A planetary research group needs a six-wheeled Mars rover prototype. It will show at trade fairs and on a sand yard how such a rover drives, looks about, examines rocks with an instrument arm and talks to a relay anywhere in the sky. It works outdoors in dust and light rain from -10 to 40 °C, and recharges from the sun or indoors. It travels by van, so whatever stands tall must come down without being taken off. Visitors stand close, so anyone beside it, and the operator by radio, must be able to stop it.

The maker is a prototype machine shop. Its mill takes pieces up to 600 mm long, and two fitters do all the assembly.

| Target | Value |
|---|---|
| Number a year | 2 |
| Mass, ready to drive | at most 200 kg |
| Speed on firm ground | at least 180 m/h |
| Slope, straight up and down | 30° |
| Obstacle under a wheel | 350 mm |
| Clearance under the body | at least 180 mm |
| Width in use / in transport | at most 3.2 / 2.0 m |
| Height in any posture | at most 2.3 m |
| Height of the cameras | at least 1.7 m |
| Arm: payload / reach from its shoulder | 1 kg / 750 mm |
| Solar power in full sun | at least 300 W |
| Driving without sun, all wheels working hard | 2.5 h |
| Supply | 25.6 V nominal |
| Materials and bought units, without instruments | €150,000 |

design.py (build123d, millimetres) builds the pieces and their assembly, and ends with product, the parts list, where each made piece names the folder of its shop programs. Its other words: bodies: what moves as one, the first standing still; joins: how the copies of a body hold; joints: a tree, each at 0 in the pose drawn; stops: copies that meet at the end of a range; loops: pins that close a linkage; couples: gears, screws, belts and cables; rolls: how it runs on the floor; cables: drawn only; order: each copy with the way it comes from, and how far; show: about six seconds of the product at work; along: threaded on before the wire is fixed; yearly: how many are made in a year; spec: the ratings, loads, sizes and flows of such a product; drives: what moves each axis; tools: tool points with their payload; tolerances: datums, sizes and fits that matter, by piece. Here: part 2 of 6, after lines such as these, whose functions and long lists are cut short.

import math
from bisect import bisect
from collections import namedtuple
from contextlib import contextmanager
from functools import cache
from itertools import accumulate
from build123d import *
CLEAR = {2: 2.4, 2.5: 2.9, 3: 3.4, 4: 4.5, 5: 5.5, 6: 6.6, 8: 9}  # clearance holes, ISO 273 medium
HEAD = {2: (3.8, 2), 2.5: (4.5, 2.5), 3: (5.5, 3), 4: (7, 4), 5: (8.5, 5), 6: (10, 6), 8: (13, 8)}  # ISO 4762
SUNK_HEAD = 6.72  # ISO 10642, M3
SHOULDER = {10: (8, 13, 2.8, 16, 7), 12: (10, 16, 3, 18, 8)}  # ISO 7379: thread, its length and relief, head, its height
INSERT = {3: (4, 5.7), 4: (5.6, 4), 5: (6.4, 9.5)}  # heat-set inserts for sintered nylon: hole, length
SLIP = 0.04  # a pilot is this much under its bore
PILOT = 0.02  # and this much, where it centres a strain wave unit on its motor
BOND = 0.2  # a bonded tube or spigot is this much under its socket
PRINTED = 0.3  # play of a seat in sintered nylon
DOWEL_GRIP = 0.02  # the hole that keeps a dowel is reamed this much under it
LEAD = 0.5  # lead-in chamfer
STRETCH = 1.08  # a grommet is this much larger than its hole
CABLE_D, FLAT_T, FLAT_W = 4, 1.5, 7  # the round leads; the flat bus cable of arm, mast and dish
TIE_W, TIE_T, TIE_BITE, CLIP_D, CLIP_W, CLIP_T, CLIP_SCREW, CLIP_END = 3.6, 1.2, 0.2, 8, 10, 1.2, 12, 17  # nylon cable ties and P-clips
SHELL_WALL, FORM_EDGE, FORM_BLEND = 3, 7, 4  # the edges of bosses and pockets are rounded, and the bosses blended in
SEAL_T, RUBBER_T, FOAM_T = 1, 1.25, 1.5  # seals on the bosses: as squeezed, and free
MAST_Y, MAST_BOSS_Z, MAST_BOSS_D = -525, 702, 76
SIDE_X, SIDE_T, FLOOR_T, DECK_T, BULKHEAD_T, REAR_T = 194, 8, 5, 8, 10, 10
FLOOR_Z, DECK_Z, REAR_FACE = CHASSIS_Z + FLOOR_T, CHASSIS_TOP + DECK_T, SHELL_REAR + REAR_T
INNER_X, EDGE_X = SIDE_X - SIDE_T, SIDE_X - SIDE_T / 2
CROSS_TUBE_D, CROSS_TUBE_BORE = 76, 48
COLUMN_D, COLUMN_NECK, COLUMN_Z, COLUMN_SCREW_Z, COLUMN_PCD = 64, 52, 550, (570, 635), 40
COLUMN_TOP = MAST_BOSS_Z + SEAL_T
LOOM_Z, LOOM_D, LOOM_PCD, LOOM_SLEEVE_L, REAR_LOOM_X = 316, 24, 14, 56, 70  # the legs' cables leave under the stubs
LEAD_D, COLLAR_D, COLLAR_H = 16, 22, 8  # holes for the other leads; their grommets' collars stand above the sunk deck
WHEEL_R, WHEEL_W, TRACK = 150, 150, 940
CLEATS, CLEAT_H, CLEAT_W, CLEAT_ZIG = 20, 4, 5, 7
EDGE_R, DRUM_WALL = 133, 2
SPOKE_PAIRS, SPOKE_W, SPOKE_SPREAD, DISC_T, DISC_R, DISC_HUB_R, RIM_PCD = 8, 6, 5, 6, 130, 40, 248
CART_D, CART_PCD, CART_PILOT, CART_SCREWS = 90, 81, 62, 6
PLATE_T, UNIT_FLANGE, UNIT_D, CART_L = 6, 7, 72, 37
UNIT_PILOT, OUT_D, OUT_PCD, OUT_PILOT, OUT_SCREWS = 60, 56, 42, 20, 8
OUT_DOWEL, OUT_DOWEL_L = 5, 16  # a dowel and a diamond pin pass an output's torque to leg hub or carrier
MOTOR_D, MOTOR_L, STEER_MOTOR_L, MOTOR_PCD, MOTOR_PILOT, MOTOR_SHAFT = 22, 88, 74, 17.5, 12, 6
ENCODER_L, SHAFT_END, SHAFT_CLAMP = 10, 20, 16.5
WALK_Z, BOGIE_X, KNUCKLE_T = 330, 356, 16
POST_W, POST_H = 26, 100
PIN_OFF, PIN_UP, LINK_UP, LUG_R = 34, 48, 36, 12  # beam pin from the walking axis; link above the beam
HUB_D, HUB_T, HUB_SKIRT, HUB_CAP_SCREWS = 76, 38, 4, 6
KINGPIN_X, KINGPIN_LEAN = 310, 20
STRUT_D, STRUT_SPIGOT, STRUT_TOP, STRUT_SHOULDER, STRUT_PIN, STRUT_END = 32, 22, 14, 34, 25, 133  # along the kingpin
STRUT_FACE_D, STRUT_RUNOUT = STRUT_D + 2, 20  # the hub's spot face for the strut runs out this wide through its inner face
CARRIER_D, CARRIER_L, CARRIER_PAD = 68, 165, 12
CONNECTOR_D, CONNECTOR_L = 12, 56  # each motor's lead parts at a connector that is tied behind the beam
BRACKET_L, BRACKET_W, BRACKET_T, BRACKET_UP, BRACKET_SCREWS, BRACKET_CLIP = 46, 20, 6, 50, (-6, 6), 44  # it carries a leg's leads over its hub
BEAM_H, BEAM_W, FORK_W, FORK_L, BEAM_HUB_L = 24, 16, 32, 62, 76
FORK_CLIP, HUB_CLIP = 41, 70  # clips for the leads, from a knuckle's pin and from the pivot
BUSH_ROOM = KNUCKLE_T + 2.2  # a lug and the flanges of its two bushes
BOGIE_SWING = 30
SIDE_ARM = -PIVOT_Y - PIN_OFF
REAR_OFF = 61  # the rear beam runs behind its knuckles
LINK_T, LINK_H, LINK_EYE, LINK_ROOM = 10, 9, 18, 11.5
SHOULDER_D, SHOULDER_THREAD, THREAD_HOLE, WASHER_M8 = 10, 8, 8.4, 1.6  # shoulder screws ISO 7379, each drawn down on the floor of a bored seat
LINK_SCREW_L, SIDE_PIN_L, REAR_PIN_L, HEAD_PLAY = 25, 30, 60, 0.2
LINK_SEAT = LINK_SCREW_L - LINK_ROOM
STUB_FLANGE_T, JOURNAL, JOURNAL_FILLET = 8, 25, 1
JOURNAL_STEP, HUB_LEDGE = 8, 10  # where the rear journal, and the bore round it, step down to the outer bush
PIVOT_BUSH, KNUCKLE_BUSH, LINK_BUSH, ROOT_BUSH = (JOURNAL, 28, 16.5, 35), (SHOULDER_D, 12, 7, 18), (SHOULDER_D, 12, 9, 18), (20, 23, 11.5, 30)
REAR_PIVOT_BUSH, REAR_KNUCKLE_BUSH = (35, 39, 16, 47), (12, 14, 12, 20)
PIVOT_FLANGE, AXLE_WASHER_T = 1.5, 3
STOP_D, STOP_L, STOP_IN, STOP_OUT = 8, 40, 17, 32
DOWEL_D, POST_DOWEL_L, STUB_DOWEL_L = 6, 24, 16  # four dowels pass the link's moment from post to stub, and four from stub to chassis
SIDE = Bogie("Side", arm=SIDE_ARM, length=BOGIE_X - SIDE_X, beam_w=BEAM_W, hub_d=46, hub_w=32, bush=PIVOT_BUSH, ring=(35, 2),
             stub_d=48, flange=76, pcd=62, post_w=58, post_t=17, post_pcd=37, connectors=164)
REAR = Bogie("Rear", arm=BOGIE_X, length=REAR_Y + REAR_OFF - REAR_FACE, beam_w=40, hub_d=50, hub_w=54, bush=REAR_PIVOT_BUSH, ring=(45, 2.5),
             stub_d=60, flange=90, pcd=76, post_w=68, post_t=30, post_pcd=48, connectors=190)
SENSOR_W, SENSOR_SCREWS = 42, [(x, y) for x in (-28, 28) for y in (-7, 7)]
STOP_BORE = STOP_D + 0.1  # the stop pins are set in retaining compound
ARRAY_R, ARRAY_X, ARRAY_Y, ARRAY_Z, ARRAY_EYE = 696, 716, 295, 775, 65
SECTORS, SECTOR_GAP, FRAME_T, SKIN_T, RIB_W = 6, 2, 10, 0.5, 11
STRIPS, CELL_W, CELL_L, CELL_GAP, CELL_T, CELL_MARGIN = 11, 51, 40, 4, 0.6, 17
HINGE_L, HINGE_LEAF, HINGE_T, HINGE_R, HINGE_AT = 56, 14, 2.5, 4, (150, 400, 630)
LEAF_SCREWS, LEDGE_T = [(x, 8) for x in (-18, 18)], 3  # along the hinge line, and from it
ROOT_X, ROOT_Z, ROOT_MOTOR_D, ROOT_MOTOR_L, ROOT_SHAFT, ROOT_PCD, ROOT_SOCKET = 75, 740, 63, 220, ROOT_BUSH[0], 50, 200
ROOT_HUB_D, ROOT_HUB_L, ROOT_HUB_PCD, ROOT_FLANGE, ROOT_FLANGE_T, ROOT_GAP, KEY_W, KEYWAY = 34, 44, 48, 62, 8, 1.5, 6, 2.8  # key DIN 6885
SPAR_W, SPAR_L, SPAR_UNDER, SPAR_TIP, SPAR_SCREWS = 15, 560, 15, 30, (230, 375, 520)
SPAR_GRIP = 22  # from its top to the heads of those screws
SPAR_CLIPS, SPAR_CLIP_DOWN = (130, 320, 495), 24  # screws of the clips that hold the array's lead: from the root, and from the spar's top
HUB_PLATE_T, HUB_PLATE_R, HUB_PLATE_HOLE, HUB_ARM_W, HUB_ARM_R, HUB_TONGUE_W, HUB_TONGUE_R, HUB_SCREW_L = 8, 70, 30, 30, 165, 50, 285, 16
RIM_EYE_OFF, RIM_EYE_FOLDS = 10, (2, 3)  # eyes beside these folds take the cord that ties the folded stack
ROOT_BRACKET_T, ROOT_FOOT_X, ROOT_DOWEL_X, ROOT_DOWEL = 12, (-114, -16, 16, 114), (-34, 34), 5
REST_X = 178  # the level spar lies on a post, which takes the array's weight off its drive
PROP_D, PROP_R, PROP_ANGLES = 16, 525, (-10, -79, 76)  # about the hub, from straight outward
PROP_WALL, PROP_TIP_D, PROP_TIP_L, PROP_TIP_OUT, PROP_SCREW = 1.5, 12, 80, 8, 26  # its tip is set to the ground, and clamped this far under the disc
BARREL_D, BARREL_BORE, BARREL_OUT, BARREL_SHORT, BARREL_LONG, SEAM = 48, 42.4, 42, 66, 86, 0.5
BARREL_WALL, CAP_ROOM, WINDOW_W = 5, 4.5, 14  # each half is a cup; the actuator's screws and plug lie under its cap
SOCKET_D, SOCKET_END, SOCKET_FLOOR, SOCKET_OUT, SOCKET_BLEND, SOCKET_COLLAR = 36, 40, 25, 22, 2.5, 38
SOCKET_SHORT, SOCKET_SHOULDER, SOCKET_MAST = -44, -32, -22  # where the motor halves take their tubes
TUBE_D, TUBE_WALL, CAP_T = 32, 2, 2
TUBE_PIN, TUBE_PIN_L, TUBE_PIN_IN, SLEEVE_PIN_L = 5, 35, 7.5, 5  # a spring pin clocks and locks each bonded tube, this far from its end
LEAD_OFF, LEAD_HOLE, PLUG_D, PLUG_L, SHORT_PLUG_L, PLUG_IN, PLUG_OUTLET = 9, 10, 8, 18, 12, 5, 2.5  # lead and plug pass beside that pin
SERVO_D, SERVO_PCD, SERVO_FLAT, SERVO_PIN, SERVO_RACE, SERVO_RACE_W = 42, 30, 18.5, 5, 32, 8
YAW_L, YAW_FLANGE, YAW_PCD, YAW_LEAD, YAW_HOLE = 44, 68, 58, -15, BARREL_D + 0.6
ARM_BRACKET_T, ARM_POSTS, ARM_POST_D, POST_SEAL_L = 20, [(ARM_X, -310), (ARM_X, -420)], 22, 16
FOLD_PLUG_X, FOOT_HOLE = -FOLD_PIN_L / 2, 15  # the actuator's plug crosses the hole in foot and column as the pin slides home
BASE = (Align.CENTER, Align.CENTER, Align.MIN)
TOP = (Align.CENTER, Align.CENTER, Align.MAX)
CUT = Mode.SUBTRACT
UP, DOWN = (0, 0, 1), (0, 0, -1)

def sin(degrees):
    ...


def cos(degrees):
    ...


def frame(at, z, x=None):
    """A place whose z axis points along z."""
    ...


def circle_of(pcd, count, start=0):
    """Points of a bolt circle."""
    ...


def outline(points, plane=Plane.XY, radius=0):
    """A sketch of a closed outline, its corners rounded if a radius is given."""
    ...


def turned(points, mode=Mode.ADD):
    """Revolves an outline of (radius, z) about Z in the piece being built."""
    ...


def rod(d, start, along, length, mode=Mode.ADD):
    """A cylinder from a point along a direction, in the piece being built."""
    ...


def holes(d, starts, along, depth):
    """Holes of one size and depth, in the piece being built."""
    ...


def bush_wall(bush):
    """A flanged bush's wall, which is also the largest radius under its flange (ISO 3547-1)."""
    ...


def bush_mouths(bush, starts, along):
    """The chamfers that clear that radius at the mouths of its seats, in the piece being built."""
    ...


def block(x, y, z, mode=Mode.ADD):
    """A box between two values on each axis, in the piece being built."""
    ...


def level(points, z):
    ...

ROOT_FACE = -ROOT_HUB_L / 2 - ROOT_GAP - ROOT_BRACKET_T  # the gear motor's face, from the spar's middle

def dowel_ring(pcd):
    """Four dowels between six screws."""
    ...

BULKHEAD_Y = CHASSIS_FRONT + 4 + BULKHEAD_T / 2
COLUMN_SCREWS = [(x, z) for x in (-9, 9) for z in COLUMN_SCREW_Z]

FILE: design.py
@cache
def make_cross_tube():
    with BuildPart() as tube:
        Cylinder(CROSS_TUBE_D / 2, 2 * INNER_X)
        Cylinder(CROSS_TUBE_BORE / 2, 2 * INNER_X, mode=CUT)
        for side in (-1, 1):
            holes(6, level(circle_of(SIDE.pcd, 6), side * INNER_X), (0, 0, -side), 20)
    return tube.part


@cache
def make_mast_column():
    """z = 0 is its top; its neck passes through the shell's boss, and its flat lies on the bulkhead."""
    length, flat = COLUMN_TOP - COLUMN_Z, BULKHEAD_Y - BULKHEAD_T / 2 - MAST_Y
    r, bore, neck, shoulder = COLUMN_D / 2, FOOT_HOLE / 2, COLUMN_NECK / 2, -SEAL_T - SHELL_WALL
    with BuildPart() as column:
        turned([(bore, 0), (neck - LEAD, 0), (neck, -LEAD), (neck, shoulder), (r - 1, shoulder), (r, shoulder - 1), (r, 1 - length), (r - 1, -length), (bore, -length)])
        block((-40, 40), (flat, 40), (-length, COLUMN_SCREW_Z[1] + 24 - COLUMN_TOP), CUT)
        holes(5, level(circle_of(COLUMN_PCD, 4, 45), 0), DOWN, 17)
        holes(5, [(x, flat, z - COLUMN_TOP) for x, z in COLUMN_SCREWS], (0, -1, 0), 16)
    return column.part


# ======================================================================== wheels; z is the axle, z = 0 the middle of the tread, +z outward
CROWN_R = WHEEL_R - CLEAT_H
TREAD_ARC = ((WHEEL_W / 2) ** 2 + (CROWN_R - EDGE_R) ** 2) / (2 * (CROWN_R - EDGE_R))  # radius of the crowning
CLEAT_LINE = [(CLEAT_ZIG * (-1) ** k, WHEEL_W * (k / 5 - 0.5)) for k in range(6)]  # (round the wheel, along the axle)
DISC_SEAT = WHEEL_W / 2 - DISC_T
RIM_LEDGE_R, RIM_LEDGE_T, RIM_KNEE = RIM_PCD / 2 - 6, 8, 33  # the drum thickens from the knee to the ledge for the disc


def tread_r(z, more=0):
    """Radius of the tread at z, or of a face that lies `more` outside it."""
    return CROWN_R - TREAD_ARC + math.sqrt((TREAD_ARC + more) ** 2 - z * z)


def drum_section(more):
    """Half section of the drum, its tread raised by `more`."""
    edge, ledge = WHEEL_W / 2, DISC_SEAT - RIM_LEDGE_T
    with BuildSketch(Plane.XZ) as section:
        with BuildLine():
            ThreePointArc((tread_r(edge, more), -edge), (tread_r(0, more), 0), (tread_r(edge, more), edge))
            Polyline((tread_r(edge, more), edge), (DISC_R, edge), (DISC_R, DISC_SEAT), (RIM_LEDGE_R, DISC_SEAT), (RIM_LEDGE_R, ledge), (tread_r(RIM_KNEE, -DRUM_WALL), RIM_KNEE))
            ThreePointArc((tread_r(RIM_KNEE, -DRUM_WALL), RIM_KNEE), (tread_r(0, -DRUM_WALL), 0), (tread_r(edge, -DRUM_WALL), -edge))
            Line((tread_r(edge, -DRUM_WALL), -edge), (tread_r(edge, more), -edge))
        make_face()
    return section.sketch


@cache
def make_wheel_drum():
    with BuildSketch(Plane.XZ) as band:
        with Locations((CROWN_R - TREAD_ARC, 0)):
            Circle(TREAD_ARC + CLEAT_H)
            Circle(TREAD_ARC - DRUM_WALL / 2, mode=CUT)
        Rectangle(WHEEL_R + 1, WHEEL_W + 2, align=(Align.MIN, Align.CENTER), mode=Mode.INTERSECT)
    zigzag = [(y - CLEAT_W / 2, z) for y, z in CLEAT_LINE] + [(y + CLEAT_W / 2, z) for y, z in CLEAT_LINE[::-1]]
    cleat = extrude(outline(zigzag, Plane.YZ), amount=WHEEL_R + 1 - DISC_R, dir=(1, 0, 0))
    with BuildPart() as drum:
        with PolarLocations(DISC_R, CLEATS, 180 / CLEATS):
            add(cleat)
        revolve(band.sketch, Axis.Z, mode=Mode.INTERSECT)
        revolve(drum_section(0), Axis.Z)
        holes(4, level(circle_of(RIM_PCD, SPOKE_PAIRS), DISC_SEAT), DOWN, 12)
    return drum.part


@cache
def make_spoke_disc():
    with BuildPart() as disc:
        with BuildSketch() as web:
            Circle(DISC_R - 0.2)
            Circle(RIM_LEDGE_R, mode=CUT)
            Circle(DISC_HUB_R)
            with PolarLocations(0, SPOKE_PAIRS):
                for side in (-1, 1):
                    root, tip = side * (SPOKE_W + 1), side * (SPOKE_W + 1 + SPOKE_SPREAD)
                    corners = [(DISC_HUB_R - 6, root - SPOKE_W / 2), (RIM_LEDGE_R + 3, tip - SPOKE_W / 2), (RIM_LEDGE_R + 3, tip + SPOKE_W / 2), (DISC_HUB_R - 6, root + SPOKE_W / 2)]
                    Polygon(*corners, align=None)
            fillet([v for v in web.vertices() if min(abs(math.hypot(v.X, v.Y) - r) for r in (DISC_HUB_R, RIM_LEDGE_R)) < 0.01], 3)
        extrude(amount=DISC_T)
        rod(OUT_PILOT, (0, 0, 0), UP, DISC_T, CUT)
        holes(CLEAR[5], level(circle_of(OUT_PCD, OUT_SCREWS), 0), UP, DISC_T)
        holes(CLEAR[4], level(circle_of(RIM_PCD, SPOKE_PAIRS), 0), UP, DISC_T)
    return disc.part


# ======================================================================== drive cartridge: gear motor, motor plate, strain wave unit
CART_HOLES, OUT_HOLES, MOTOR_HOLES = circle_of(CART_PCD, CART_SCREWS, 30), circle_of(OUT_PCD, 4, 45), circle_of(MOTOR_PCD, 3)
OUT_DOWELS = [circle_of(OUT_PCD, OUT_SCREWS, 180 / OUT_SCREWS)[k] for k in (2, 5)]
MOTOR_FACE, UNIT_SEAT, SHAFT_FLAT = -2, PLATE_T + UNIT_FLANGE, 0.4 * MOTOR_SHAFT


@cache
def make_motor_plate():
    rim, pilot, recess, bore = CART_D / 2, (CART_PILOT - SLIP) / 2, UNIT_PILOT / 2, MOTOR_PILOT / 2
    with BuildPart() as plate:
        turned([(bore, MOTOR_FACE), (pilot - LEAD, MOTOR_FACE), (pilot, MOTOR_FACE + LEAD), (pilot, 0), (rim - LEAD, 0), (rim, LEAD), (rim, PLATE_T - LEAD), (rim - LEAD, PLATE_T),
                (recess + LEAD, PLATE_T), (recess, PLATE_T - LEAD), (recess, PLATE_T - 2), (bore, PLATE_T - 2)])
        holes(CLEAR[4], level(CART_HOLES, PLATE_T), DOWN, PLATE_T)
        holes(CLEAR[2], level(MOTOR_HOLES, PLATE_T - 2), DOWN, PLATE_T)
    return plate.part


@cache
def make_reducer_housing():
    """Circular spline, housing and outer ring of the crossed roller bearing."""
    pilot, body = (UNIT_PILOT - PILOT) / 2, (UNIT_D - SLIP) / 2
    with BuildPart() as housing:
        turned([(27, PLATE_T - 1.5), (pilot, PLATE_T - 1.5), (pilot, PLATE_T), (CART_D / 2, PLATE_T), (CART_D / 2, UNIT_SEAT), (body, UNIT_SEAT), (body, CART_L - 3), (body - 1, CART_L - 2),
                (29.03, CART_L - 2), (29.03, 32.6), (31.6, 30), (29.03, 27.4), (29.03, 25), (27, 25), (27, 15), (25.55, 15), (25.55, 7), (27, 7)])
        holes(CLEAR[4], level(CART_HOLES, PLATE_T), UP, UNIT_FLANGE)
    return housing.part


@cache
def make_reducer_output():
    """Flexspline cup, inner ring with its rollers, and output flange."""
    pilot = (OUT_PILOT - SLIP) / 2
    with BuildPart() as output:
        turned([(24.8, 7), (25.5, 7), (25.5, 25.1), (29, 25.1), (29, 27.5), (31.5, 30), (29, 32.5), (29, CART_L - 2), (OUT_D / 2, CART_L - 2), (OUT_D / 2, CART_L),
                (pilot, CART_L), (pilot, CART_L + 2.5), (pilot - LEAD, CART_L + 3), (0, CART_L + 3), (0, 24), (24.8, 24)])
        holes(5, level(circle_of(OUT_PCD, OUT_SCREWS), CART_L), DOWN, 11)
        holes(OUT_DOWEL, level(OUT_DOWELS, CART_L), DOWN, OUT_DOWEL_L / 2 + 1)
    return output.part


def flatted_shaft(d, start, end, flat_from, mode=Mode.ADD):
    """A shaft along z with a flat on its +x side, in the piece being built."""
    with BuildPart() as shaft:
        rod(d, (0, 0, start), UP, end - start)
        block((SHAFT_FLAT + (d - MOTOR_SHAFT) / 2, d), (-d, d), (flat_from, end), CUT)
    add(shaft.part, mode=mode)


@cache
def make_wave_generator():
    """Its hub drives the cam through an Oldham coupling, and is screwed on to the shaft's flat."""
    with BuildPart() as cam:
        turned([(0, 7), (8, 7), (8, 9), (18, 9), (18, 7.5), (24.75, 7.5), (24.75, 14.5), (18, 14.5), (18, 13), (8, 13), (8, SHAFT_END), (0, SHAFT_END)])
        flatted_shaft(MOTOR_SHAFT + PILOT, 7, SHAFT_END, 7, CUT)
        rod(3, (0, 0, SHAFT_CLAMP), (1, 0, 0), 8, CUT)
    return cam.part


@cache
def make_gear_motor(length):
    """Planetary stage, motor and brake or encoder in one can."""
    r, back, pilot = MOTOR_D / 2, MOTOR_FACE - length, (MOTOR_PILOT - PILOT) / 2
    with BuildPart() as motor:
        turned([(0, back), (r - 1, back), (r, back + 1), (r, back + 14), (r - 0.5, back + 14), (r - 0.5, back + 15), (r, back + 15), (r, -30), (r - 0.5, -30), (r - 0.5, -29), (r, -29), (r, MOTOR_FACE),
                (pilot, MOTOR_FACE), (pilot, MOTOR_FACE + 3), (MOTOR_SHAFT / 2 + 0.03, MOTOR_FACE + 3), (MOTOR_SHAFT / 2 + 0.03, -16), (0, -16)])
        holes(2, level(MOTOR_HOLES, MOTOR_FACE), DOWN, 5.5)
    return motor.part


@cache
def make_walking_encoder():
    r, front = MOTOR_D / 2 - 1, MOTOR_FACE - MOTOR_L
    with BuildPart() as encoder:
        turned([(0, front - ENCODER_L), (r - 1, front - ENCODER_L), (r, front - ENCODER_L + 1), (r, front), (0, front)])
    return encoder.part


@cache
def make_gear_motor_shaft():
    with BuildPart() as shaft:
        flatted_shaft(MOTOR_SHAFT, -15.9, SHAFT_END, 6.5)
    return shaft.part


# ======================================================================== legs; +x is outward in a leg's own frame
WALK_FACE = BOGIE_X + KNUCKLE_T / 2 + UNIT_SEAT
WHEEL_FACE = TRACK / 2 + DISC_SEAT - CART_L
WALK_FRAME = frame((WALK_FACE, 0, WALK_Z), (-1, 0, 0), DOWN)
KINGPIN_FRAME = frame((KINGPIN_X, 0, WALK_Z), (sin(KINGPIN_LEAN), 0, -cos(KINGPIN_LEAN)), (cos(KINGPIN_LEAN), 0, sin(KINGPIN_LEAN)))
WHEEL_FRAME = frame((WHEEL_FACE, 0, WHEEL_R), (1, 0, 0), DOWN)
HUB_FRAME = WALK_FRAME * Pos(0, 0, CART_L)
BRACKET_FRAME = frame((BOGIE_X - KNUCKLE_T / 2, 0, WALK_Z + BRACKET_UP), UP, (-1, 0, 0))
KINGPIN_IN_HUB = HUB_FRAME.inverse() * KINGPIN_FRAME
PAD_IN_CARRIER = WHEEL_FRAME.inverse() * KINGPIN_FRAME * Pos(0, 0, STRUT_END + CART_L)
HUB_SCREW_SEAT, HUB_SCREWS = HUB_T - 5.5, circle_of(OUT_PCD, OUT_SCREWS)[1:]  # the strut takes the place of the eighth
HUB_CAP_SEATS = [frame((x, y, -HUB_SKIRT / 2), (x, y, 0), UP) for x, y in circle_of(HUB_D, HUB_CAP_SCREWS, 30)]  # round the cap's skirt


def point(place, x=0, y=0, z=0):
    return tuple((place * Pos(x, y, z)).position)


def way(place, x=0, y=0, z=1):
    return tuple((place * Pos(x, y, z)).position - place.position)


def knuckle(shape):
    """A ring for the walking cartridge with a post, and the lugs in `shape`; y is up."""
    with BuildSketch() as plate:
        Circle(CART_D / 2)
        with Locations((0, POST_H / 2)):
            RectangleRounded(POST_W, POST_H, 4)
        add(shape)
    with BuildSketch() as smooth:
        add(offset(offset(plate.sketch, 4, mode=Mode.PRIVATE), -4, mode=Mode.PRIVATE))  # a cutter's radius in the inside corners
        Circle(UNIT_D / 2, mode=CUT)
    extrude(smooth.sketch, amount=KNUCKLE_T / 2, both=True)
    holes(4, level(circle_of(CART_PCD, CART_SCREWS), KNUCKLE_T / 2), DOWN, KNUCKLE_T)
    holes(CLEAR[3], [(x, BRACKET_UP, KNUCKLE_T / 2) for x in BRACKET_SCREWS], DOWN, KNUCKLE_T)


def screw_seat(at, along, seat, depth, hole=THREAD_HOLE, d=SHOULDER_D):
    """The bored seat for a shoulder screw, and the hole for its thread, in the piece being built."""
    rod(d, at, along, seat, CUT)
    rod(hole, at, along, depth, CUT)


@cache
def make_side_knuckle(hand=1):
    """The link lies on the +z face; the lugs point to x = `hand`."""
    with BuildSketch() as lugs:
        for up, d in ((PIN_UP, 2 * LUG_R), (PIN_UP + LINK_UP, LINK_EYE)):
            SlotCenterPoint((hand * (PIN_OFF / 2 + 1), up), (hand * PIN_OFF, up), d)
    with BuildPart() as part:
        knuckle(lugs.sketch)
        rod(KNUCKLE_BUSH[1], (hand * PIN_OFF, PIN_UP, KNUCKLE_T / 2), DOWN, KNUCKLE_T, CUT)
        for face in (-1, 1):
            bush_mouths(KNUCKLE_BUSH, [(hand * PIN_OFF, PIN_UP, face * KNUCKLE_T / 2)], (0, 0, -face))
        screw_seat((hand * PIN_OFF, PIN_UP + LINK_UP, KNUCKLE_T / 2), DOWN, LINK_SEAT, KNUCKLE_T)
    return part.part


def make_mirrored_knuckle():
    return make_side_knuckle(-1)


def link_face(bogie):
    """The face that a bogie's link runs on, from the beam's middle plane: past the hub, its bush's flange and the thrust ring."""
    return -bogie.hub_w / 2 - (bogie.bush[1] - bogie.bush[0]) / 2 - bogie.ring[1]


REAR_ROOM, REAR_LUG, REAR_PIN_D = REAR.beam_w + BUSH_ROOM - KNUCKLE_T, REAR_OFF + link_face(REAR), REAR_KNUCKLE_BUSH[0]
FORK_BACK, FORK_FLOOR = REAR_OFF + REAR_ROOM / 2 + 10, PIN_UP - 22
SIDE_SEAT, REAR_SEAT, SEAT_THREAD = SIDE_PIN_L - HEAD_PLAY, REAR_PIN_L - HEAD_PLAY, 17  # how deep the legs' pins are sunk in their forks, and a blind thread under a seat


@cache
def make_rear_knuckle():
    near, far, top = REAR_OFF - REAR_ROOM / 2, REAR_OFF + REAR_ROOM / 2, PIN_UP + LUG_R
    thread, thread_l = SHOULDER[REAR_PIN_D][:2]
    with BuildSketch() as lugs:
        add(outline([(0, -28), (FORK_BACK - 8, 10), (FORK_BACK, 18), (FORK_BACK, top), (far, top), (far, FORK_FLOOR), (near, FORK_FLOOR), (near, top), (0, top)]))
        with Locations((0, PIN_UP + LINK_UP)):
            Rectangle(REAR_LUG, LINK_EYE, align=(Align.MIN, Align.CENTER))
    with BuildPart() as part:
        knuckle(lugs.sketch)
        screw_seat((FORK_BACK, PIN_UP, 0), (-1, 0, 0), REAR_SEAT, REAR_SEAT + thread_l + 5, thread, REAR_PIN_D)
        screw_seat((REAR_LUG, PIN_UP + LINK_UP, 0), (-1, 0, 0), LINK_SEAT, LINK_SEAT + SEAT_THREAD, SHOULDER_THREAD)
    return part.part


@cache
def make_lead_bracket():
    """x runs inward from the knuckle's post."""
    with BuildPart() as bracket:
        Box(BRACKET_L, BRACKET_W, BRACKET_T, align=(Align.MIN, Align.CENTER, Align.CENTER))
        fillet(bracket.edges().filter_by(Axis.Z).group_by(Axis.X)[-1], 5)
        holes(3, [(0, y, 0) for y in BRACKET_SCREWS], (1, 0, 0), 11)
        rod(4, (BRACKET_CLIP - CLIP_SCREW, 0, BRACKET_T / 2), DOWN, BRACKET_T, CUT)
    return bracket.part


@cache
def make_leg_hub():
    """z = 0 lies on the walking unit's output; the strut leaves toward +x."""
    r, step_r, step_z = HUB_D / 2, HUB_D / 2 - CAP_T - SLIP / 2, HUB_T - HUB_SKIRT - BOND
    with BuildPart() as hub:
        turned([(0, 4), (OUT_PILOT / 2, 4), (OUT_PILOT / 2, LEAD), (OUT_PILOT / 2 + LEAD, 0), (r - 1, 0), (r, 1), (r, step_z), (step_r, step_z),
                (step_r, HUB_T - LEAD), (step_r - LEAD, HUB_T), (0, HUB_T)])
        for seat in HUB_CAP_SEATS:
            rod(2, point(Pos(0, 0, HUB_T) * seat), way(seat, 0, 0, -1), 8, CUT)
        holes(CLEAR[5], level(HUB_SCREWS, 0), UP, HUB_T)
        holes(9.5, level(HUB_SCREWS, HUB_SCREW_SEAT), UP, 6)
        holes(OUT_DOWEL - DOWEL_GRIP, level(OUT_DOWELS, 0), UP, OUT_DOWEL_L / 2 + 3)
        rod(STRUT_SPIGOT, point(KINGPIN_IN_HUB, z=STRUT_TOP), way(KINGPIN_IN_HUB), 30, CUT)
        with BuildSketch(Plane(KINGPIN_IN_HUB).offset(STRUT_SHOULDER)):
            Circle(STRUT_FACE_D / 2)
            Rectangle(STRUT_FACE_D, STRUT_RUNOUT, align=(Align.MIN, Align.CENTER))
        extrude(amount=20, mode=CUT)
        rod(6, point(KINGPIN_IN_HUB, 0, -r, STRUT_PIN), way(KINGPIN_IN_HUB, 0, 1, 0), 2 * r, CUT)
    return hub.part


@cache
def make_hub_cap():
    """Its skirt slips over the hub's step; z = 0 lies on the hub's face."""
    r, bore = HUB_D / 2, HUB_D / 2 - CAP_T
    with BuildPart() as cap:
        turned([(0, 0), (bore, 0), (bore, 0.3 - HUB_SKIRT), (bore + 0.3, -HUB_SKIRT), (r, -HUB_SKIRT), (r, CAP_T - LEAD), (r - LEAD, CAP_T), (0, CAP_T)])
        for seat in HUB_CAP_SEATS:
            rod(CLEAR[2], point(seat), way(seat, 0, 0, -1), CAP_T + 1, CUT)
    return cap.part


STRUT_LEAD, STRUT_LEAD_D, TIE_Z = 47, CONNECTOR_D + 2, 84  # the steering motor's lead leaves here, plug first; the wheel's is tied on here
MOTOR_TIE = -50  # the walking motor's lead is tied on here
STRUT_FLOOR = STRUT_LEAD - STRUT_LEAD_D / 2 - 1


@cache
def make_strut():
    """z runs down the kingpin from the walking axis; the steering motor stands inside."""
    spigot, r, rim, pilot, bore = (STRUT_SPIGOT - SLIP) / 2, STRUT_D / 2, CART_D / 2, CART_PILOT / 2, MOTOR_D / 2 + 1
    with BuildPart() as strut:
        turned([(0, STRUT_TOP + 0.5), (spigot - LEAD, STRUT_TOP + 0.5), (spigot, STRUT_TOP + 1), (spigot, STRUT_SHOULDER), (r, STRUT_SHOULDER), (r, STRUT_END - 30), (r + 6, STRUT_END - 21), (r + 18, STRUT_END - 10),
                (rim - 1, STRUT_END - 10), (rim, STRUT_END - 9), (rim, STRUT_END), (pilot + LEAD, STRUT_END), (pilot, STRUT_END - LEAD), (pilot, STRUT_END - 2.5), (bore, STRUT_END - 2.5), (bore, STRUT_FLOOR), (0, STRUT_FLOOR)])
        holes(4, level(CART_HOLES, STRUT_END), DOWN, 10)
        rod(6, (0, -r, STRUT_PIN), (0, 1, 0), 2 * r, CUT)
        rod(STRUT_LEAD_D, (0, 0, STRUT_LEAD), (-1, 0, 0), r, CUT)
    return strut.part


CARRIER_STEP = 30  # the pad is undercut this far outward of the kingpin


@cache
def make_wheel_carrier():
    """z = 0 carries the wheel's cartridge; the slanted pad at the far end hangs on the steering unit."""
    r, rim, pilot, bore = CARRIER_D / 2, CART_D / 2, CART_PILOT / 2, 12.5
    with BuildPart() as carrier:
        turned([(0, -CARRIER_L), (r - 1, -CARRIER_L), (r, 1 - CARRIER_L), (r, -10), (rim - 1, -10), (rim, -9), (rim, 0), (pilot + LEAD, 0), (pilot, -LEAD), (pilot, -2.5),
                (r - 6, -2.5), (r - 6, -70), (bore, -70), (bore, -102), (0, -102)])
        with Locations(PAD_IN_CARRIER):
            Box(140, 100, 60, align=TOP, mode=CUT)
            with Locations((CARRIER_STEP, 0, CARRIER_PAD)):
                Box(120, 100, 80, align=(Align.MAX, Align.CENTER, Align.MIN), mode=CUT)
        rod(OUT_PILOT, point(PAD_IN_CARRIER), way(PAD_IN_CARRIER), 4, CUT)
        holes(CLEAR[5], [point(PAD_IN_CARRIER, *at) for at in OUT_HOLES], way(PAD_IN_CARRIER), CARRIER_PAD)
        holes(OUT_DOWEL - DOWEL_GRIP, [point(PAD_IN_CARRIER, *at) for at in OUT_DOWELS], way(PAD_IN_CARRIER), CARRIER_PAD)
        holes(4, level(CART_HOLES, 0), DOWN, 10)
    return carrier.part


# ======================================================================== bogies; z is the pivot's axis, z = 0 the beam's middle plane, y up
AXLE_END = PIVOT_FLANGE + 0.1  # from the hub's outer face
STOP_PINS = [(side * (STOP_OUT * cos(BOGIE_SWING) - (BEAM_H + STOP_D) / 2 * sin(BOGIE_SWING)), -STOP_OUT * sin(BOGIE_SWING) - (BEAM_H + STOP_D) / 2 * cos(BOGIE_SWING)) for side in (-1, 1)]
CLIP_UP = CLIP_SCREW / 2  # a clip's screw stands this far over the beam's middle, and its leads as far under it


def post_back(bogie):
    return link_face(bogie) - bogie.post_t


def beam(bogie):
    """A bar with its hub and the seats for two bushes, in the piece being built."""
    with BuildSketch() as bar:
        SlotCenterToCenter(2 * bogie.arm, BEAM_H)
    extrude(bar.sketch, amount=bogie.beam_w / 2, both=True)
    with BuildSketch() as boss:
        Circle(bogie.hub_d / 2)
        Rectangle(BEAM_HUB_L, BEAM_H)
        fillet([v for v in boss.vertices() if abs(math.hypot(v.X, v.Y) - bogie.hub_d / 2) < 0.01 and abs(v.Y) > 1], 7)
    inner, outer, top = bogie.bush[1] / 2, PIVOT_BUSH[1] / 2, bogie.hub_w / 2
    extrude(boss.sketch, amount=top, both=True)
    near, far = bush_wall(bogie.bush), bush_wall(PIVOT_BUSH)
    turned([(0, -top), (inner + near, -top), (inner, near - top), *[(inner, HUB_LEDGE), (outer, HUB_LEDGE)] * (inner > outer), (outer, top - far), (outer + far, top), (0, top)], CUT)
    holes(3, level(SENSOR_SCREWS, top), DOWN, 11)
    holes(4, [(side * HUB_CLIP, CLIP_UP, -bogie.beam_w / 2) for side in (-1, 1)], UP, 10)


@cache
def make_side_beam():
    with BuildPart() as part:
        beam(SIDE)
        with BuildSketch():
            with Locations((SIDE_ARM, 0)):
                Circle(BEAM_H / 2)
                Rectangle(FORK_L - LUG_R, BEAM_H, align=(Align.MAX, Align.CENTER))
            mirror(about=Plane.YZ)
        extrude(amount=FORK_W / 2, both=True)
        with BuildSketch(Plane.XZ):
            with Locations((-SIDE_ARM, 0), (SIDE_ARM, 0)):
                RectangleRounded(60, BUSH_ROOM, 5.5)
        extrude(amount=BEAM_H, both=True, mode=CUT)
        for side in (-1, 1):
            screw_seat((side * SIDE_ARM, 0, -FORK_W / 2), UP, SIDE_SEAT, FORK_W)
            rod(CLEAR[4], (side * (SIDE_ARM - FORK_CLIP), CLIP_UP, -FORK_W / 2), UP, FORK_W, CUT)
    return part.part

@cache
def make_rear_beam():
    with BuildPart() as part:
        beam(REAR)
        holes(REAR_KNUCKLE_BUSH[1], [(side * REAR.arm, 0, REAR.beam_w / 2) for side in (-1, 1)], DOWN, REAR.beam_w)
        for face in (-1, 1):
            bush_mouths(REAR_KNUCKLE_BUSH, [(side * REAR.arm, 0, face * REAR.beam_w / 2) for side in (-1, 1)], (0, 0, -face))
    return part.part


@cache
def make_link(arm):
    with BuildPart() as link:
        with BuildSketch() as bar:
            Rectangle(2 * arm, LINK_H)
            with Locations((-arm, 0), (0, 0), (arm, 0)):
                Circle(LINK_EYE / 2 + 1)
            fillet([v for v in bar.vertices() if abs(abs(v.Y) - LINK_H / 2) < 0.01], 8)
        extrude(amount=LINK_T)
        eyes = [(x, 0, 0) for x in (-arm, 0, arm)]
        holes(LINK_BUSH[1], eyes, UP, LINK_T)
        bush_mouths(LINK_BUSH, eyes, UP)
    return link.part


@cache
def make_stub(bogie):
    inner, outer, r, rim, pilot = (bogie.bush[0] - SLIP) / 2, (JOURNAL - SLIP) / 2, bogie.stub_d / 2, bogie.flange / 2, CROSS_TUBE_BORE / 2 - 0.2
    foot, shoulder, end = -bogie.length, post_back(bogie), bogie.hub_w / 2 + AXLE_END
    with BuildPart() as stub:
        turned([(0, foot - 6), (pilot - LEAD, foot - 6), (pilot, foot + LEAD - 6), (pilot, foot), (rim, foot), (rim, foot + STUB_FLANGE_T), (r, foot + STUB_FLANGE_T), (r, shoulder), (inner, shoulder),
                *[(inner, JOURNAL_STEP - LEAD), (inner - LEAD, JOURNAL_STEP), (outer, JOURNAL_STEP)] * (inner > outer), (outer, end - LEAD), (outer - LEAD, end), (0, end)])
        for z in [shoulder] + [JOURNAL_STEP] * (inner > outer):
            fillet(stub.edges().filter_by(GeomType.CIRCLE).filter_by_position(Axis.Z, z - 0.1, z + 0.1).sort_by(SortBy.RADIUS)[0], JOURNAL_FILLET)
        holes(CLEAR[6], level(circle_of(bogie.pcd, 6), foot), UP, STUB_FLANGE_T)
        holes(DOWEL_D, level(dowel_ring(bogie.pcd), foot), UP, STUB_FLANGE_T)
        holes(5, level(circle_of(bogie.post_pcd, 6), shoulder), DOWN, 14)
        holes(DOWEL_D - DOWEL_GRIP, level(dowel_ring(bogie.post_pcd), shoulder), DOWN, POST_DOWEL_L / 2 + 3)
        rod(8, (0, 0, end), DOWN, 22, CUT)
    return stub.part


@cache
def make_link_post(bogie=SIDE):
    half, bore, top = [(bogie.post_w / 2, STOP_PINS[1][1] - 9), (bogie.post_w / 2, bogie.post_pcd / 2 - 4.5), (9, LINK_UP + 10)], bogie.bush[0] / 2, bogie.post_t
    with BuildPart() as post:
        extrude(outline(half + [(-x, y) for x, y in half[::-1]], radius=7), amount=top)
        turned([(0, 0), (bore + JOURNAL_FILLET, 0), (bore, JOURNAL_FILLET), (bore, top), (0, top)], CUT)
        holes(CLEAR[5], level(circle_of(bogie.post_pcd, 6), 0), UP, top)
        holes(9.5, level(circle_of(bogie.post_pcd, 6), top), DOWN, 5)
        holes(DOWEL_D, level(dowel_ring(bogie.post_pcd), 0), UP, top)
        holes(STOP_BORE, level(STOP_PINS, top), DOWN, STOP_IN)
        screw_seat((0, LINK_UP, top), DOWN, LINK_SEAT, top, THREAD_HOLE if bogie is SIDE else SHOULDER_THREAD)
    return post.part


def make_rear_link_post():
    return make_link_post(REAR)


@cache
def make_ring(d, bore, length):
    """A plain spacer, washer or tube."""
    with BuildPart() as ring:
        Cylinder(d / 2, length, align=BASE)
        Cylinder(bore / 2, length, align=BASE, mode=CUT)
    return ring.part


@cache
def make_grommet(hole, length, leads=((0, 0, CABLE_D),), collar=False):
    """Split rubber that fills a hole and grips the leads, as (x, y, diameter)."""
    with BuildPart() as grommet:
        Cylinder(round(hole * STRETCH, 1) / 2, length, align=BASE)
        if collar:
            turned([(0, length), (COLLAR_D / 2, length), (COLLAR_D / 2, length + 2), (CABLE_D, length + COLLAR_H), (0, length + COLLAR_H)])
        for x, y, d in leads:
            rod(d, (x, y, 0), UP, length + COLLAR_H, CUT)
    return grommet.part


def loom_leads(legs):
    """Three leads for each leg, and the bogie sensor's."""
    return tuple((x, y, CABLE_D if k < 3 * legs else 3) for k, (x, y) in enumerate(circle_of(LOOM_PCD, 3 * legs + 1, 90 + 360 / (3 * legs + 1))))


@cache
def make_lead_seal(d, length, count=1):
    """Split rubber that grips flat cables."""
    with BuildPart() as seal:
        Cylinder(d / 2, length, align=BASE)
        Box(FLAT_W, count * FLAT_T, length, align=BASE, mode=CUT)
    return seal.part


def make_thrust_washer(bogie):
    return make_ring(bogie.ring[0], bogie.bush[0], bogie.ring[1])


def make_axle_washer():
    return make_ring(PIVOT_BUSH[3], 8.5, AXLE_WASHER_T)


def make_side_link():
    return make_link(SIDE_ARM)


def make_rear_link():
    return make_link(BOGIE_X)


def make_side_stub():
    return make_stub(SIDE)


def make_rear_stub():
    return make_stub(REAR)


MAGNET_Z, MAGNET_T = AXLE_END + AXLE_WASHER_T + HEAD[8][1], 2.5


@cache
def make_pivot_sensor():
    """A cap on the beam's hub, over the magnet on the fixed axle."""
    washer, roof = AXLE_END + AXLE_WASHER_T + 0.5, MAGNET_Z + MAGNET_T + 1
    with BuildPart() as cap:
        with BuildSketch():
            RectangleRounded(BEAM_HUB_L - 10, BEAM_H, 3)
        extrude(amount=3)
        with BuildSketch():
            RectangleRounded(SENSOR_W, SENSOR_W, 6)
        extrude(amount=9)
        turned([(0, 0), (14, 0), (14, roof + 2), (13, roof + 3), (0, roof + 3)])
        rod(PIVOT_BUSH[3] + 0.6, (0, 0, 0), UP, washer, CUT)
        rod(HEAD[8][0] + 3, (0, 0, 0), UP, roof, CUT)
        holes(CLEAR[3], level(SENSOR_SCREWS, 0), UP, 3)
    return cap.part


@cache
def make_sensor_magnet():
    """Its stem is set in the socket of the axle's screw."""
    with BuildPart() as magnet:
        rod(HEAD[8][0] - 2, (0, 0, 0), UP, MAGNET_T)
        rod(5.8, (0, 0, 0), DOWN, 3.5)
    return magnet.part


# ======================================================================== arrays; a sector points along +x from the array's hub
HALF_SECTOR, HUB_ARMS = 180 / SECTORS, SECTORS - 1
EDGE_HOLES = [((r + u) * cos(HALF_SECTOR) + v * sin(HALF_SECTOR), side * ((r + u) * sin(HALF_SECTOR) - v * cos(HALF_SECTOR))) for side in (-1, 1) for r in HINGE_AT for u, v in LEAF_SCREWS]


def sector(inset):
    """A sector's outline, drawn in by `inset`."""
    apex = (SECTOR_GAP / 2 + inset) / sin(HALF_SECTOR)
    with BuildSketch() as shape:
        Polygon((apex, 0), *((apex + 2 * ARRAY_R * cos(HALF_SECTOR), side * 2 * ARRAY_R * sin(HALF_SECTOR)) for side in (-1, 1)), align=None)
        Circle(ARRAY_R - inset, mode=Mode.INTERSECT)
        Circle(ARRAY_EYE + inset, mode=CUT)
    return shape.sketch


SPAR_HOLES = [(ARRAY_X - ROOT_X - x, 0) for x in SPAR_SCREWS]


def rim_eye(side):
    """The place of an eye on a sector's rim, beside its edge at y = `side`."""
    return Rot(0, 0, side * (HALF_SECTOR - math.degrees(RIM_EYE_OFF / ARRAY_R))) * frame((ARRAY_R, 0, FRAME_T / 2), (1, 0, 0), (0, 1, 0))


def sector_windows(play=0):
    """The two openings of a sector's frame."""
    with BuildSketch() as windows:
        add(sector(RIB_W + play))
        Rectangle(2 * ARRAY_R, SPAR_W + 2 * play, mode=CUT)
        fillet(windows.vertices(), 6 - play)
    return windows.sketch


@cache
def make_sector_frame():
    with BuildPart() as lattice:
        extrude(sector(0), amount=FRAME_T, dir=UP)
        extrude(sector_windows(), amount=FRAME_T, dir=UP, mode=CUT)
        holes(5, level(SPAR_HOLES, 0), UP, FRAME_T)
        holes(3, level(EDGE_HOLES, 0), UP, FRAME_T)
        for side in (-1, 1):
            rod(3, point(rim_eye(side)), way(rim_eye(side), 0, 0, -1), 8, CUT)
    return lattice.part


@cache
def make_sector_core():
    """Rigid foam that fills a window."""
    with BuildPart() as core:
        extrude(sector_windows(PRINTED).faces().sort_by(Axis.Y)[-1], amount=FRAME_T, dir=UP)
    return core.part


@cache
def make_sector_skin():
    with BuildPart() as skin:
        extrude(sector(0), amount=SKIN_T, dir=UP)
        holes(4, level(EDGE_HOLES, 0), UP, SKIN_T)
        holes(6, level(SPAR_HOLES, 0), UP, SKIN_T)
    return skin.part


@cache
def make_cell_field():
    """Strings of cells side by side, tied by a bus bar."""
    with BuildPart() as field:
        with BuildSketch():
            for k in range(STRIPS):
                y = (k - STRIPS // 2) * (CELL_W + CELL_GAP)
                edge = abs(y) + CELL_W / 2
                start, end = (edge * cos(HALF_SECTOR) + CELL_MARGIN) / sin(HALF_SECTOR) + (25 if y == 0 else 0), math.sqrt((ARRAY_R - CELL_MARGIN) ** 2 - edge ** 2)
                with Locations(((start + end) / 2, y)):
                    Rectangle(end - start, CELL_W)
            with Locations((ARRAY_R - 110, 0)):
                Rectangle(4, (STRIPS - 1) * (CELL_W + CELL_GAP))
        extrude(amount=CELL_T)
        with Locations([(x, 0, CELL_T) for x in range(ARRAY_R - CELL_MARGIN - CELL_L, 2 * ARRAY_EYE, -CELL_L)]):
            Box(1.5, ARRAY_R, CELL_T, mode=CUT)  # the joints between a string's cells
    return field.part


@cache
def make_hinge_leaf(side):
    """The axis runs along x, HINGE_R above the face; side 1 has the outer knuckles, -1 the middle one and the pin."""
    third = HINGE_L / 6
    with BuildPart() as leaf:
        block((-HINGE_L / 2, HINGE_L / 2), (side * (HINGE_R + 0.3), side * HINGE_LEAF), (0, HINGE_T))
        for span in ((-HINGE_L / 2, -third - 0.1), (third + 0.1, HINGE_L / 2)) if side > 0 else ((-third, third),):
            rod(2 * HINGE_R - 0.2, (span[0], 0, HINGE_R), (1, 0, 0), span[1] - span[0])
            block(span, (side * 1.6, side * HINGE_LEAF), (0, HINGE_T))
        rod(3 + 0.06 * (side > 0), (-HINGE_L / 2, 0, HINGE_R), (1, 0, 0), HINGE_L, CUT if side > 0 else Mode.ADD)
        with Locations(*[(x, side * y, HINGE_T) for x, y in LEAF_SCREWS]):
            CounterSinkHole(CLEAR[3] / 2, SUNK_HEAD / 2, HINGE_T, 90)
    return leaf.part


@cache
def make_split_ledge():
    """Screwed under the inner sector's free edge, it carries the last sector's."""
    with BuildPart() as ledge:
        with BuildSketch():
            RectangleRounded(HINGE_L, 2 * HINGE_LEAF, 3)
        extrude(amount=LEDGE_T)
        holes(CLEAR[3], level(LEAF_SCREWS, 0), UP, LEDGE_T)
    return ledge.part


LATCH_W, LATCH_PIN, LATCH_OFF = 12, 5, LEAF_SCREWS[0][1]


@cache
def make_latch_plate(pin):
    """The base of the turn latch that keeps the split from lifting, or without a pin its keeper."""
    with BuildPart() as plate:
        with BuildSketch():
            RectangleRounded(HINGE_L, LATCH_W, 2)
        extrude(amount=HINGE_T)
        with Locations(*[(x, 0, HINGE_T) for x, _ in LEAF_SCREWS]):
            CounterSinkHole(CLEAR[3] / 2, SUNK_HEAD / 2, HINGE_T, 90)
        if pin:
            rod(LATCH_PIN, (0, 0, 0), UP, 2 * HINGE_T + 1)
            rod(LATCH_PIN + 3, (0, 0, 2 * HINGE_T + SLIP), UP, 1)
    return plate.part


@cache
def make_latch_tongue():
    with BuildPart() as tongue:
        with BuildSketch(Plane.XY.offset(HINGE_T)):
            SlotCenterPoint((0, LATCH_OFF), (0, 0), LATCH_W - 1)
            Circle(LATCH_PIN / 2 + 0.03, mode=CUT)
        extrude(amount=HINGE_T)
        block((-1.5, 1.5), (LATCH_OFF, 2 * LATCH_OFF + 4), (HINGE_T, 4 * HINGE_T))
    return tongue.part


ROOT_HUB_HOLES = circle_of(ROOT_HUB_PCD, 6)


@cache
def make_hub_plate():
    """Its tongue, along +x, lies between the spar and the inner sector."""
    with BuildPart() as plate:
        with BuildSketch() as star:
            Circle(HUB_PLATE_R)
            with PolarLocations(0, HUB_ARMS, angular_range=2 * HALF_SECTOR * HUB_ARMS):
                RectangleRounded(HUB_ARM_R, HUB_ARM_W, 5, align=(Align.MIN, Align.CENTER))
            RectangleRounded(HUB_TONGUE_R, HUB_TONGUE_W, 5, align=(Align.MIN, Align.CENTER))
            fillet([v for v in star.vertices() if abs(math.hypot(v.X, v.Y) - HUB_PLATE_R) < 0.01], 20)
            Circle(HUB_PLATE_HOLE / 2, mode=CUT)
        extrude(amount=HUB_PLATE_T)
        holes(CLEAR[5], level(circle_of(2 * SPAR_HOLES[2][0], SECTORS)[:HUB_ARMS] + [SPAR_HOLES[1]], 0), UP, HUB_PLATE_T)
    return plate.part


@cache
def make_root_spar():
    """z is the root's axis, x runs out to the array's hub, y up."""
    top, knee, rebate = ARRAY_Z - ROOT_Z, REST_X - ROOT_X + 40, ARRAY_X - ROOT_X - HUB_TONGUE_R - 4
    with BuildPart() as spar:
        with BuildSketch():
            Circle(top - 1)
            add(outline([(0, -SPAR_UNDER), (knee, -SPAR_UNDER), (SPAR_L, top - SPAR_TIP), (SPAR_L, top - HUB_PLATE_T), (rebate, top - HUB_PLATE_T), (rebate - HUB_PLATE_T, top), (-10, top)], radius=3))
        extrude(amount=SPAR_W / 2, both=True)
        rod(ROOT_HUB_D, (0, 0, -SPAR_W / 2), UP, SPAR_W, CUT)
        holes(6, level(ROOT_HUB_HOLES, SPAR_W / 2), DOWN, SPAR_W)
        holes(4, [(x, top - SPAR_CLIP_DOWN, SPAR_W / 2) for x in SPAR_CLIPS], DOWN, SPAR_W)
        holes(CLEAR[5], [(x, top, 0) for x in SPAR_SCREWS], (0, -1, 0), top + SPAR_UNDER)
        holes(9.5, [(x, top - SPAR_GRIP, 0) for x in SPAR_SCREWS], (0, -1, 0), top + SPAR_UNDER)
    return spar.part


@cache
def make_root_hub():
    """Keyed to the gear motor's shaft over its whole length and screwed to the spar; z = 0 is the spar's middle."""
    bore, r, rim, end, seat = ROOT_SHAFT / 2, (ROOT_HUB_D - SLIP) / 2, ROOT_FLANGE / 2, ROOT_HUB_L / 2, -SPAR_W / 2
    with BuildPart() as hub:
        turned([(bore + LEAD, -end), (r - LEAD, -end), (r, LEAD - end), (r, seat - ROOT_FLANGE_T), (rim, seat - ROOT_FLANGE_T), (rim, seat), (r, seat), (r, end - LEAD), (r - LEAD, end),
                (bore, end), (bore, LEAD - end)])
        block((0, bore + KEYWAY), (-KEY_W / 2, KEY_W / 2), (-end, end), CUT)
        holes(CLEAR[6], level(ROOT_HUB_HOLES, seat), DOWN, ROOT_FLANGE_T)
    return hub.part


@cache
def make_rest_post():
    r, length = ARM_POST_D / 2, ROOT_Z - SPAR_UNDER - DECK_Z
    with BuildPart() as post:
        turned([(0, 0), (r, 0), (r, length - 1), (r - 1, length), (0, length)])
        rod(8, (0, 0, 0), UP, 19, CUT)
    return post.part


ROOT_MOTOR_HOLES = circle_of(ROOT_PCD, 4, 45)
ROOT_FOOT_L, ROOT_FOOT_T = 2 * ROOT_FOOT_X[-1] + 14, 10  # a raised array's inner edge passes just over the foot


def root_bracket(bore):
    """A saddle for both arrays' roots; x runs across the rover, y up from the root axes."""
    foot, r = DECK_Z - ROOT_Z, ROOT_MOTOR_D / 2 + 1
    with BuildSketch() as shape:
        with Locations((0, foot)):
            Rectangle(ROOT_FOOT_L, ROOT_FOOT_T, align=(Align.CENTER, Align.MIN))
        with Locations((-ROOT_X, 0), (ROOT_X, 0)):
            Circle(r)
            Rectangle(2 * r - 10, -foot, align=(Align.CENTER, Align.MAX))
        fillet([v for v in shape.vertices() if abs(abs(abs(v.X) - ROOT_X) - r + 5) < 0.01 and v.Y > foot + 1], 4)
    extrude(shape.sketch, amount=ROOT_BRACKET_T / 2, both=True)
    holes(bore, [(side * ROOT_X, 0, ROOT_BRACKET_T / 2) for side in (-1, 1)], DOWN, ROOT_BRACKET_T)
    holes(CLEAR[6], [(x, foot, 0) for x in ROOT_FOOT_X], (0, 1, 0), ROOT_FOOT_T)
    holes(ROOT_DOWEL, [(x, foot, 0) for x in ROOT_DOWEL_X], (0, 1, 0), ROOT_FOOT_T)


@cache
def make_root_motor_bracket():
    with BuildPart() as bracket:
        root_bracket(32)
        screws = [(side * ROOT_X + x, y, ROOT_BRACKET_T / 2) for side in (-1, 1) for x, y in ROOT_MOTOR_HOLES]
        holes(CLEAR[5], screws, DOWN, ROOT_BRACKET_T)
        holes(9.5, screws, DOWN, 5.5)
    return bracket.part


@cache
def make_root_bearing_bracket():
    with BuildPart() as bracket:
        root_bracket(ROOT_BUSH[1])
        for face in (-1, 1):  # so that it fits either way round
            bush_mouths(ROOT_BUSH, [(side * ROOT_X, 0, face * ROOT_BRACKET_T / 2) for side in (-1, 1)], (0, 0, -face))
    return bracket.part


ROOT_TAIL_R, ROOT_PLUG_IN, ROOT_PLUG_L = ROOT_MOTOR_D / 2 - 5, 8, CONNECTOR_L / 2


@cache
def make_root_motor():
    """Its socket faces -y."""
    r, tail, bore = ROOT_MOTOR_D / 2, ROOT_TAIL_R, ROOT_SHAFT / 2 + 0.02
    with BuildPart() as motor:
        turned([(0, -ROOT_MOTOR_L), (tail - 1, -ROOT_MOTOR_L), (tail, 1 - ROOT_MOTOR_L), (tail, -120), (r, -120), (r, 0), (16 - SLIP / 2, 0), (16 - SLIP / 2, 4), (bore, 4), (bore, -30), (0, -30)])
        holes(5, level(ROOT_MOTOR_HOLES, 0), DOWN, 12)
        rod(CONNECTOR_D, (0, -tail, -ROOT_SOCKET), (0, 1, 0), ROOT_PLUG_IN, CUT)
    return motor.part


@cache
def make_root_shaft():
    r, hub, end = (ROOT_SHAFT - SLIP) / 2, ROOT_BRACKET_T + ROOT_GAP, -2 * ROOT_FACE
    with BuildPart() as shaft:
        turned([(0, -29.9), (r, -29.9), (r, 4.1), (r + 4, 4.1), (r + 4, hub), (r, hub), (r, end - 1), (r - 1, end), (0, end)])
        block((0, r + 2.5), ((SLIP - KEY_W) / 2, (KEY_W - SLIP) / 2), (hub + 2, hub + ROOT_HUB_L - 2))  # its key
    return shaft.part


def make_insert(d):
    return make_ring(INSERT[d][0], d, INSERT[d][1])


@cache
def make_prop():
    with BuildPart() as prop:
        Cylinder(PROP_D / 2, ARRAY_Z - PROP_TIP_OUT, align=BASE)
        Cylinder(PROP_D / 2 - PROP_WALL, ARRAY_Z, align=BASE, mode=CUT)
        rod(3, (0, PROP_D / 2, ARRAY_Z - PROP_SCREW), (0, -1, 0), PROP_D / 2, CUT)
    return prop.part


def make_prop_tip():
    return make_disc(PROP_TIP_D, PROP_TIP_L)


# ======================================================================== barrel joints of arm and mast; z is the axis, a tube's socket points along +x
SERVO_HOLES = [(x, y) for x, y in circle_of(SERVO_PCD, 6) if abs(y) > 1]  # the lead and the drive pin take the other two places
SOCKET_PIN, BARREL_END = SOCKET_FLOOR + TUBE_PIN_IN, BARREL_WALL + CAP_ROOM


def lead_window():
    """The opening in a barrel's end wall that takes the plug and its lead."""
    with BuildSketch() as window:
        with Locations((-WINDOW_W / 2, 0)):
            RectangleRounded((SERVO_D + WINDOW_W) / 2 - LEAD, WINDOW_W, 4, align=(Align.MIN, Align.CENTER))
    return window.sketch


def cup(mouth, end):
    """The actuator's seat, its end wall and the room under the cap, in a barrel half that runs from z = `mouth` to z = `end`."""
    s, r, bore = math.copysign(1, end), SERVO_D / 2, BARREL_BORE / 2
    floor, wall = end - s * BARREL_END, end - s * CAP_ROOM
    turned([(0, mouth), (r + LEAD, mouth), (r, mouth + s * LEAD), (r, floor), (0, floor)], CUT)
    turned([(0, end), (bore + LEAD, end), (bore, end - s * LEAD), (bore, wall), (0, wall)], CUT)
    extrude(Pos(0, 0, floor) * lead_window(), amount=s * BARREL_WALL, mode=CUT)
    holes(CLEAR[4], level(SERVO_HOLES, floor), (0, 0, s), BARREL_WALL)
    rod(SERVO_PIN, (-SERVO_PCD / 2, 0, floor), (0, 0, s), BARREL_WALL, CUT)


@cache
def tee():
    """A socket blended into a length of barrel; the faces of the collar that it is milled from end the blend."""
    with BuildPart() as shape:
        Cylinder(BARREL_D / 2, 2 * SOCKET_COLLAR, rotation=(0, 0, 180))
        rod(SOCKET_D, (0, 0, 0), (1, 0, 0), SOCKET_END)
        fillet(shape.edges().filter_by(GeomType.BSPLINE), SOCKET_BLEND)
        Box(3 * SOCKET_END, 2 * BARREL_D, SOCKET_COLLAR, mode=Mode.INTERSECT)
    return shape.part


def lead_z(socket_z):
    """A lead passes its socket's pin on the side of the cap."""
    return socket_z + math.copysign(LEAD_OFF, socket_z)


def tube_socket(z):
    rod(TUBE_D + BOND, (SOCKET_END, 0, z), (-1, 0, 0), SOCKET_END - SOCKET_FLOOR, CUT)
    rod(LEAD_HOLE, (SOCKET_FLOOR, 0, lead_z(z)), (-1, 0, 0), 8, CUT)
    rod(TUBE_PIN, (SOCKET_PIN, -SOCKET_D / 2, z), (0, 1, 0), SOCKET_D, CUT)


@cache
def make_motor_barrel(length, socket_z):
    with BuildPart() as barrel:
        rod(BARREL_D, (0, 0, -length), UP, length - SEAM)
        add(Pos(0, 0, socket_z) * tee())
        cup(-SEAM, -length)
        tube_socket(socket_z)
    return barrel.part


def make_short_barrel():
    return make_motor_barrel(BARREL_SHORT, SOCKET_SHORT)


def make_shoulder_barrel():
    return make_motor_barrel(BARREL_LONG, SOCKET_SHOULDER)


def make_mast_barrel():
    return make_motor_barrel(BARREL_SHORT, SOCKET_MAST)


@cache
def make_yaw_barrel():
    """Its flange stands on the arm's bracket, and its tail passes through."""
    with BuildPart() as barrel:
        rod(BARREL_D, (0, 0, -BARREL_SHORT), UP, BARREL_SHORT - SEAM)
        rod(YAW_FLANGE, (0, 0, -YAW_L), UP, 6)
        cup(-SEAM, -BARREL_SHORT)
        holes(CLEAR[4], level(circle_of(YAW_PCD, 4, 45), -YAW_L), UP, 6)
        rod(LEAD_HOLE, (BARREL_D / 2, 0, YAW_LEAD), (-1, 0, 0), 6, CUT)
    return barrel.part


@cache
def make_output_barrel():
    with BuildPart() as barrel:
        rod(BARREL_D, (0, 0, 0), UP, BARREL_OUT)
        add(Pos(0, 0, SOCKET_OUT) * tee())
        cup(0, BARREL_OUT)
        tube_socket(SOCKET_OUT)
    return barrel.part
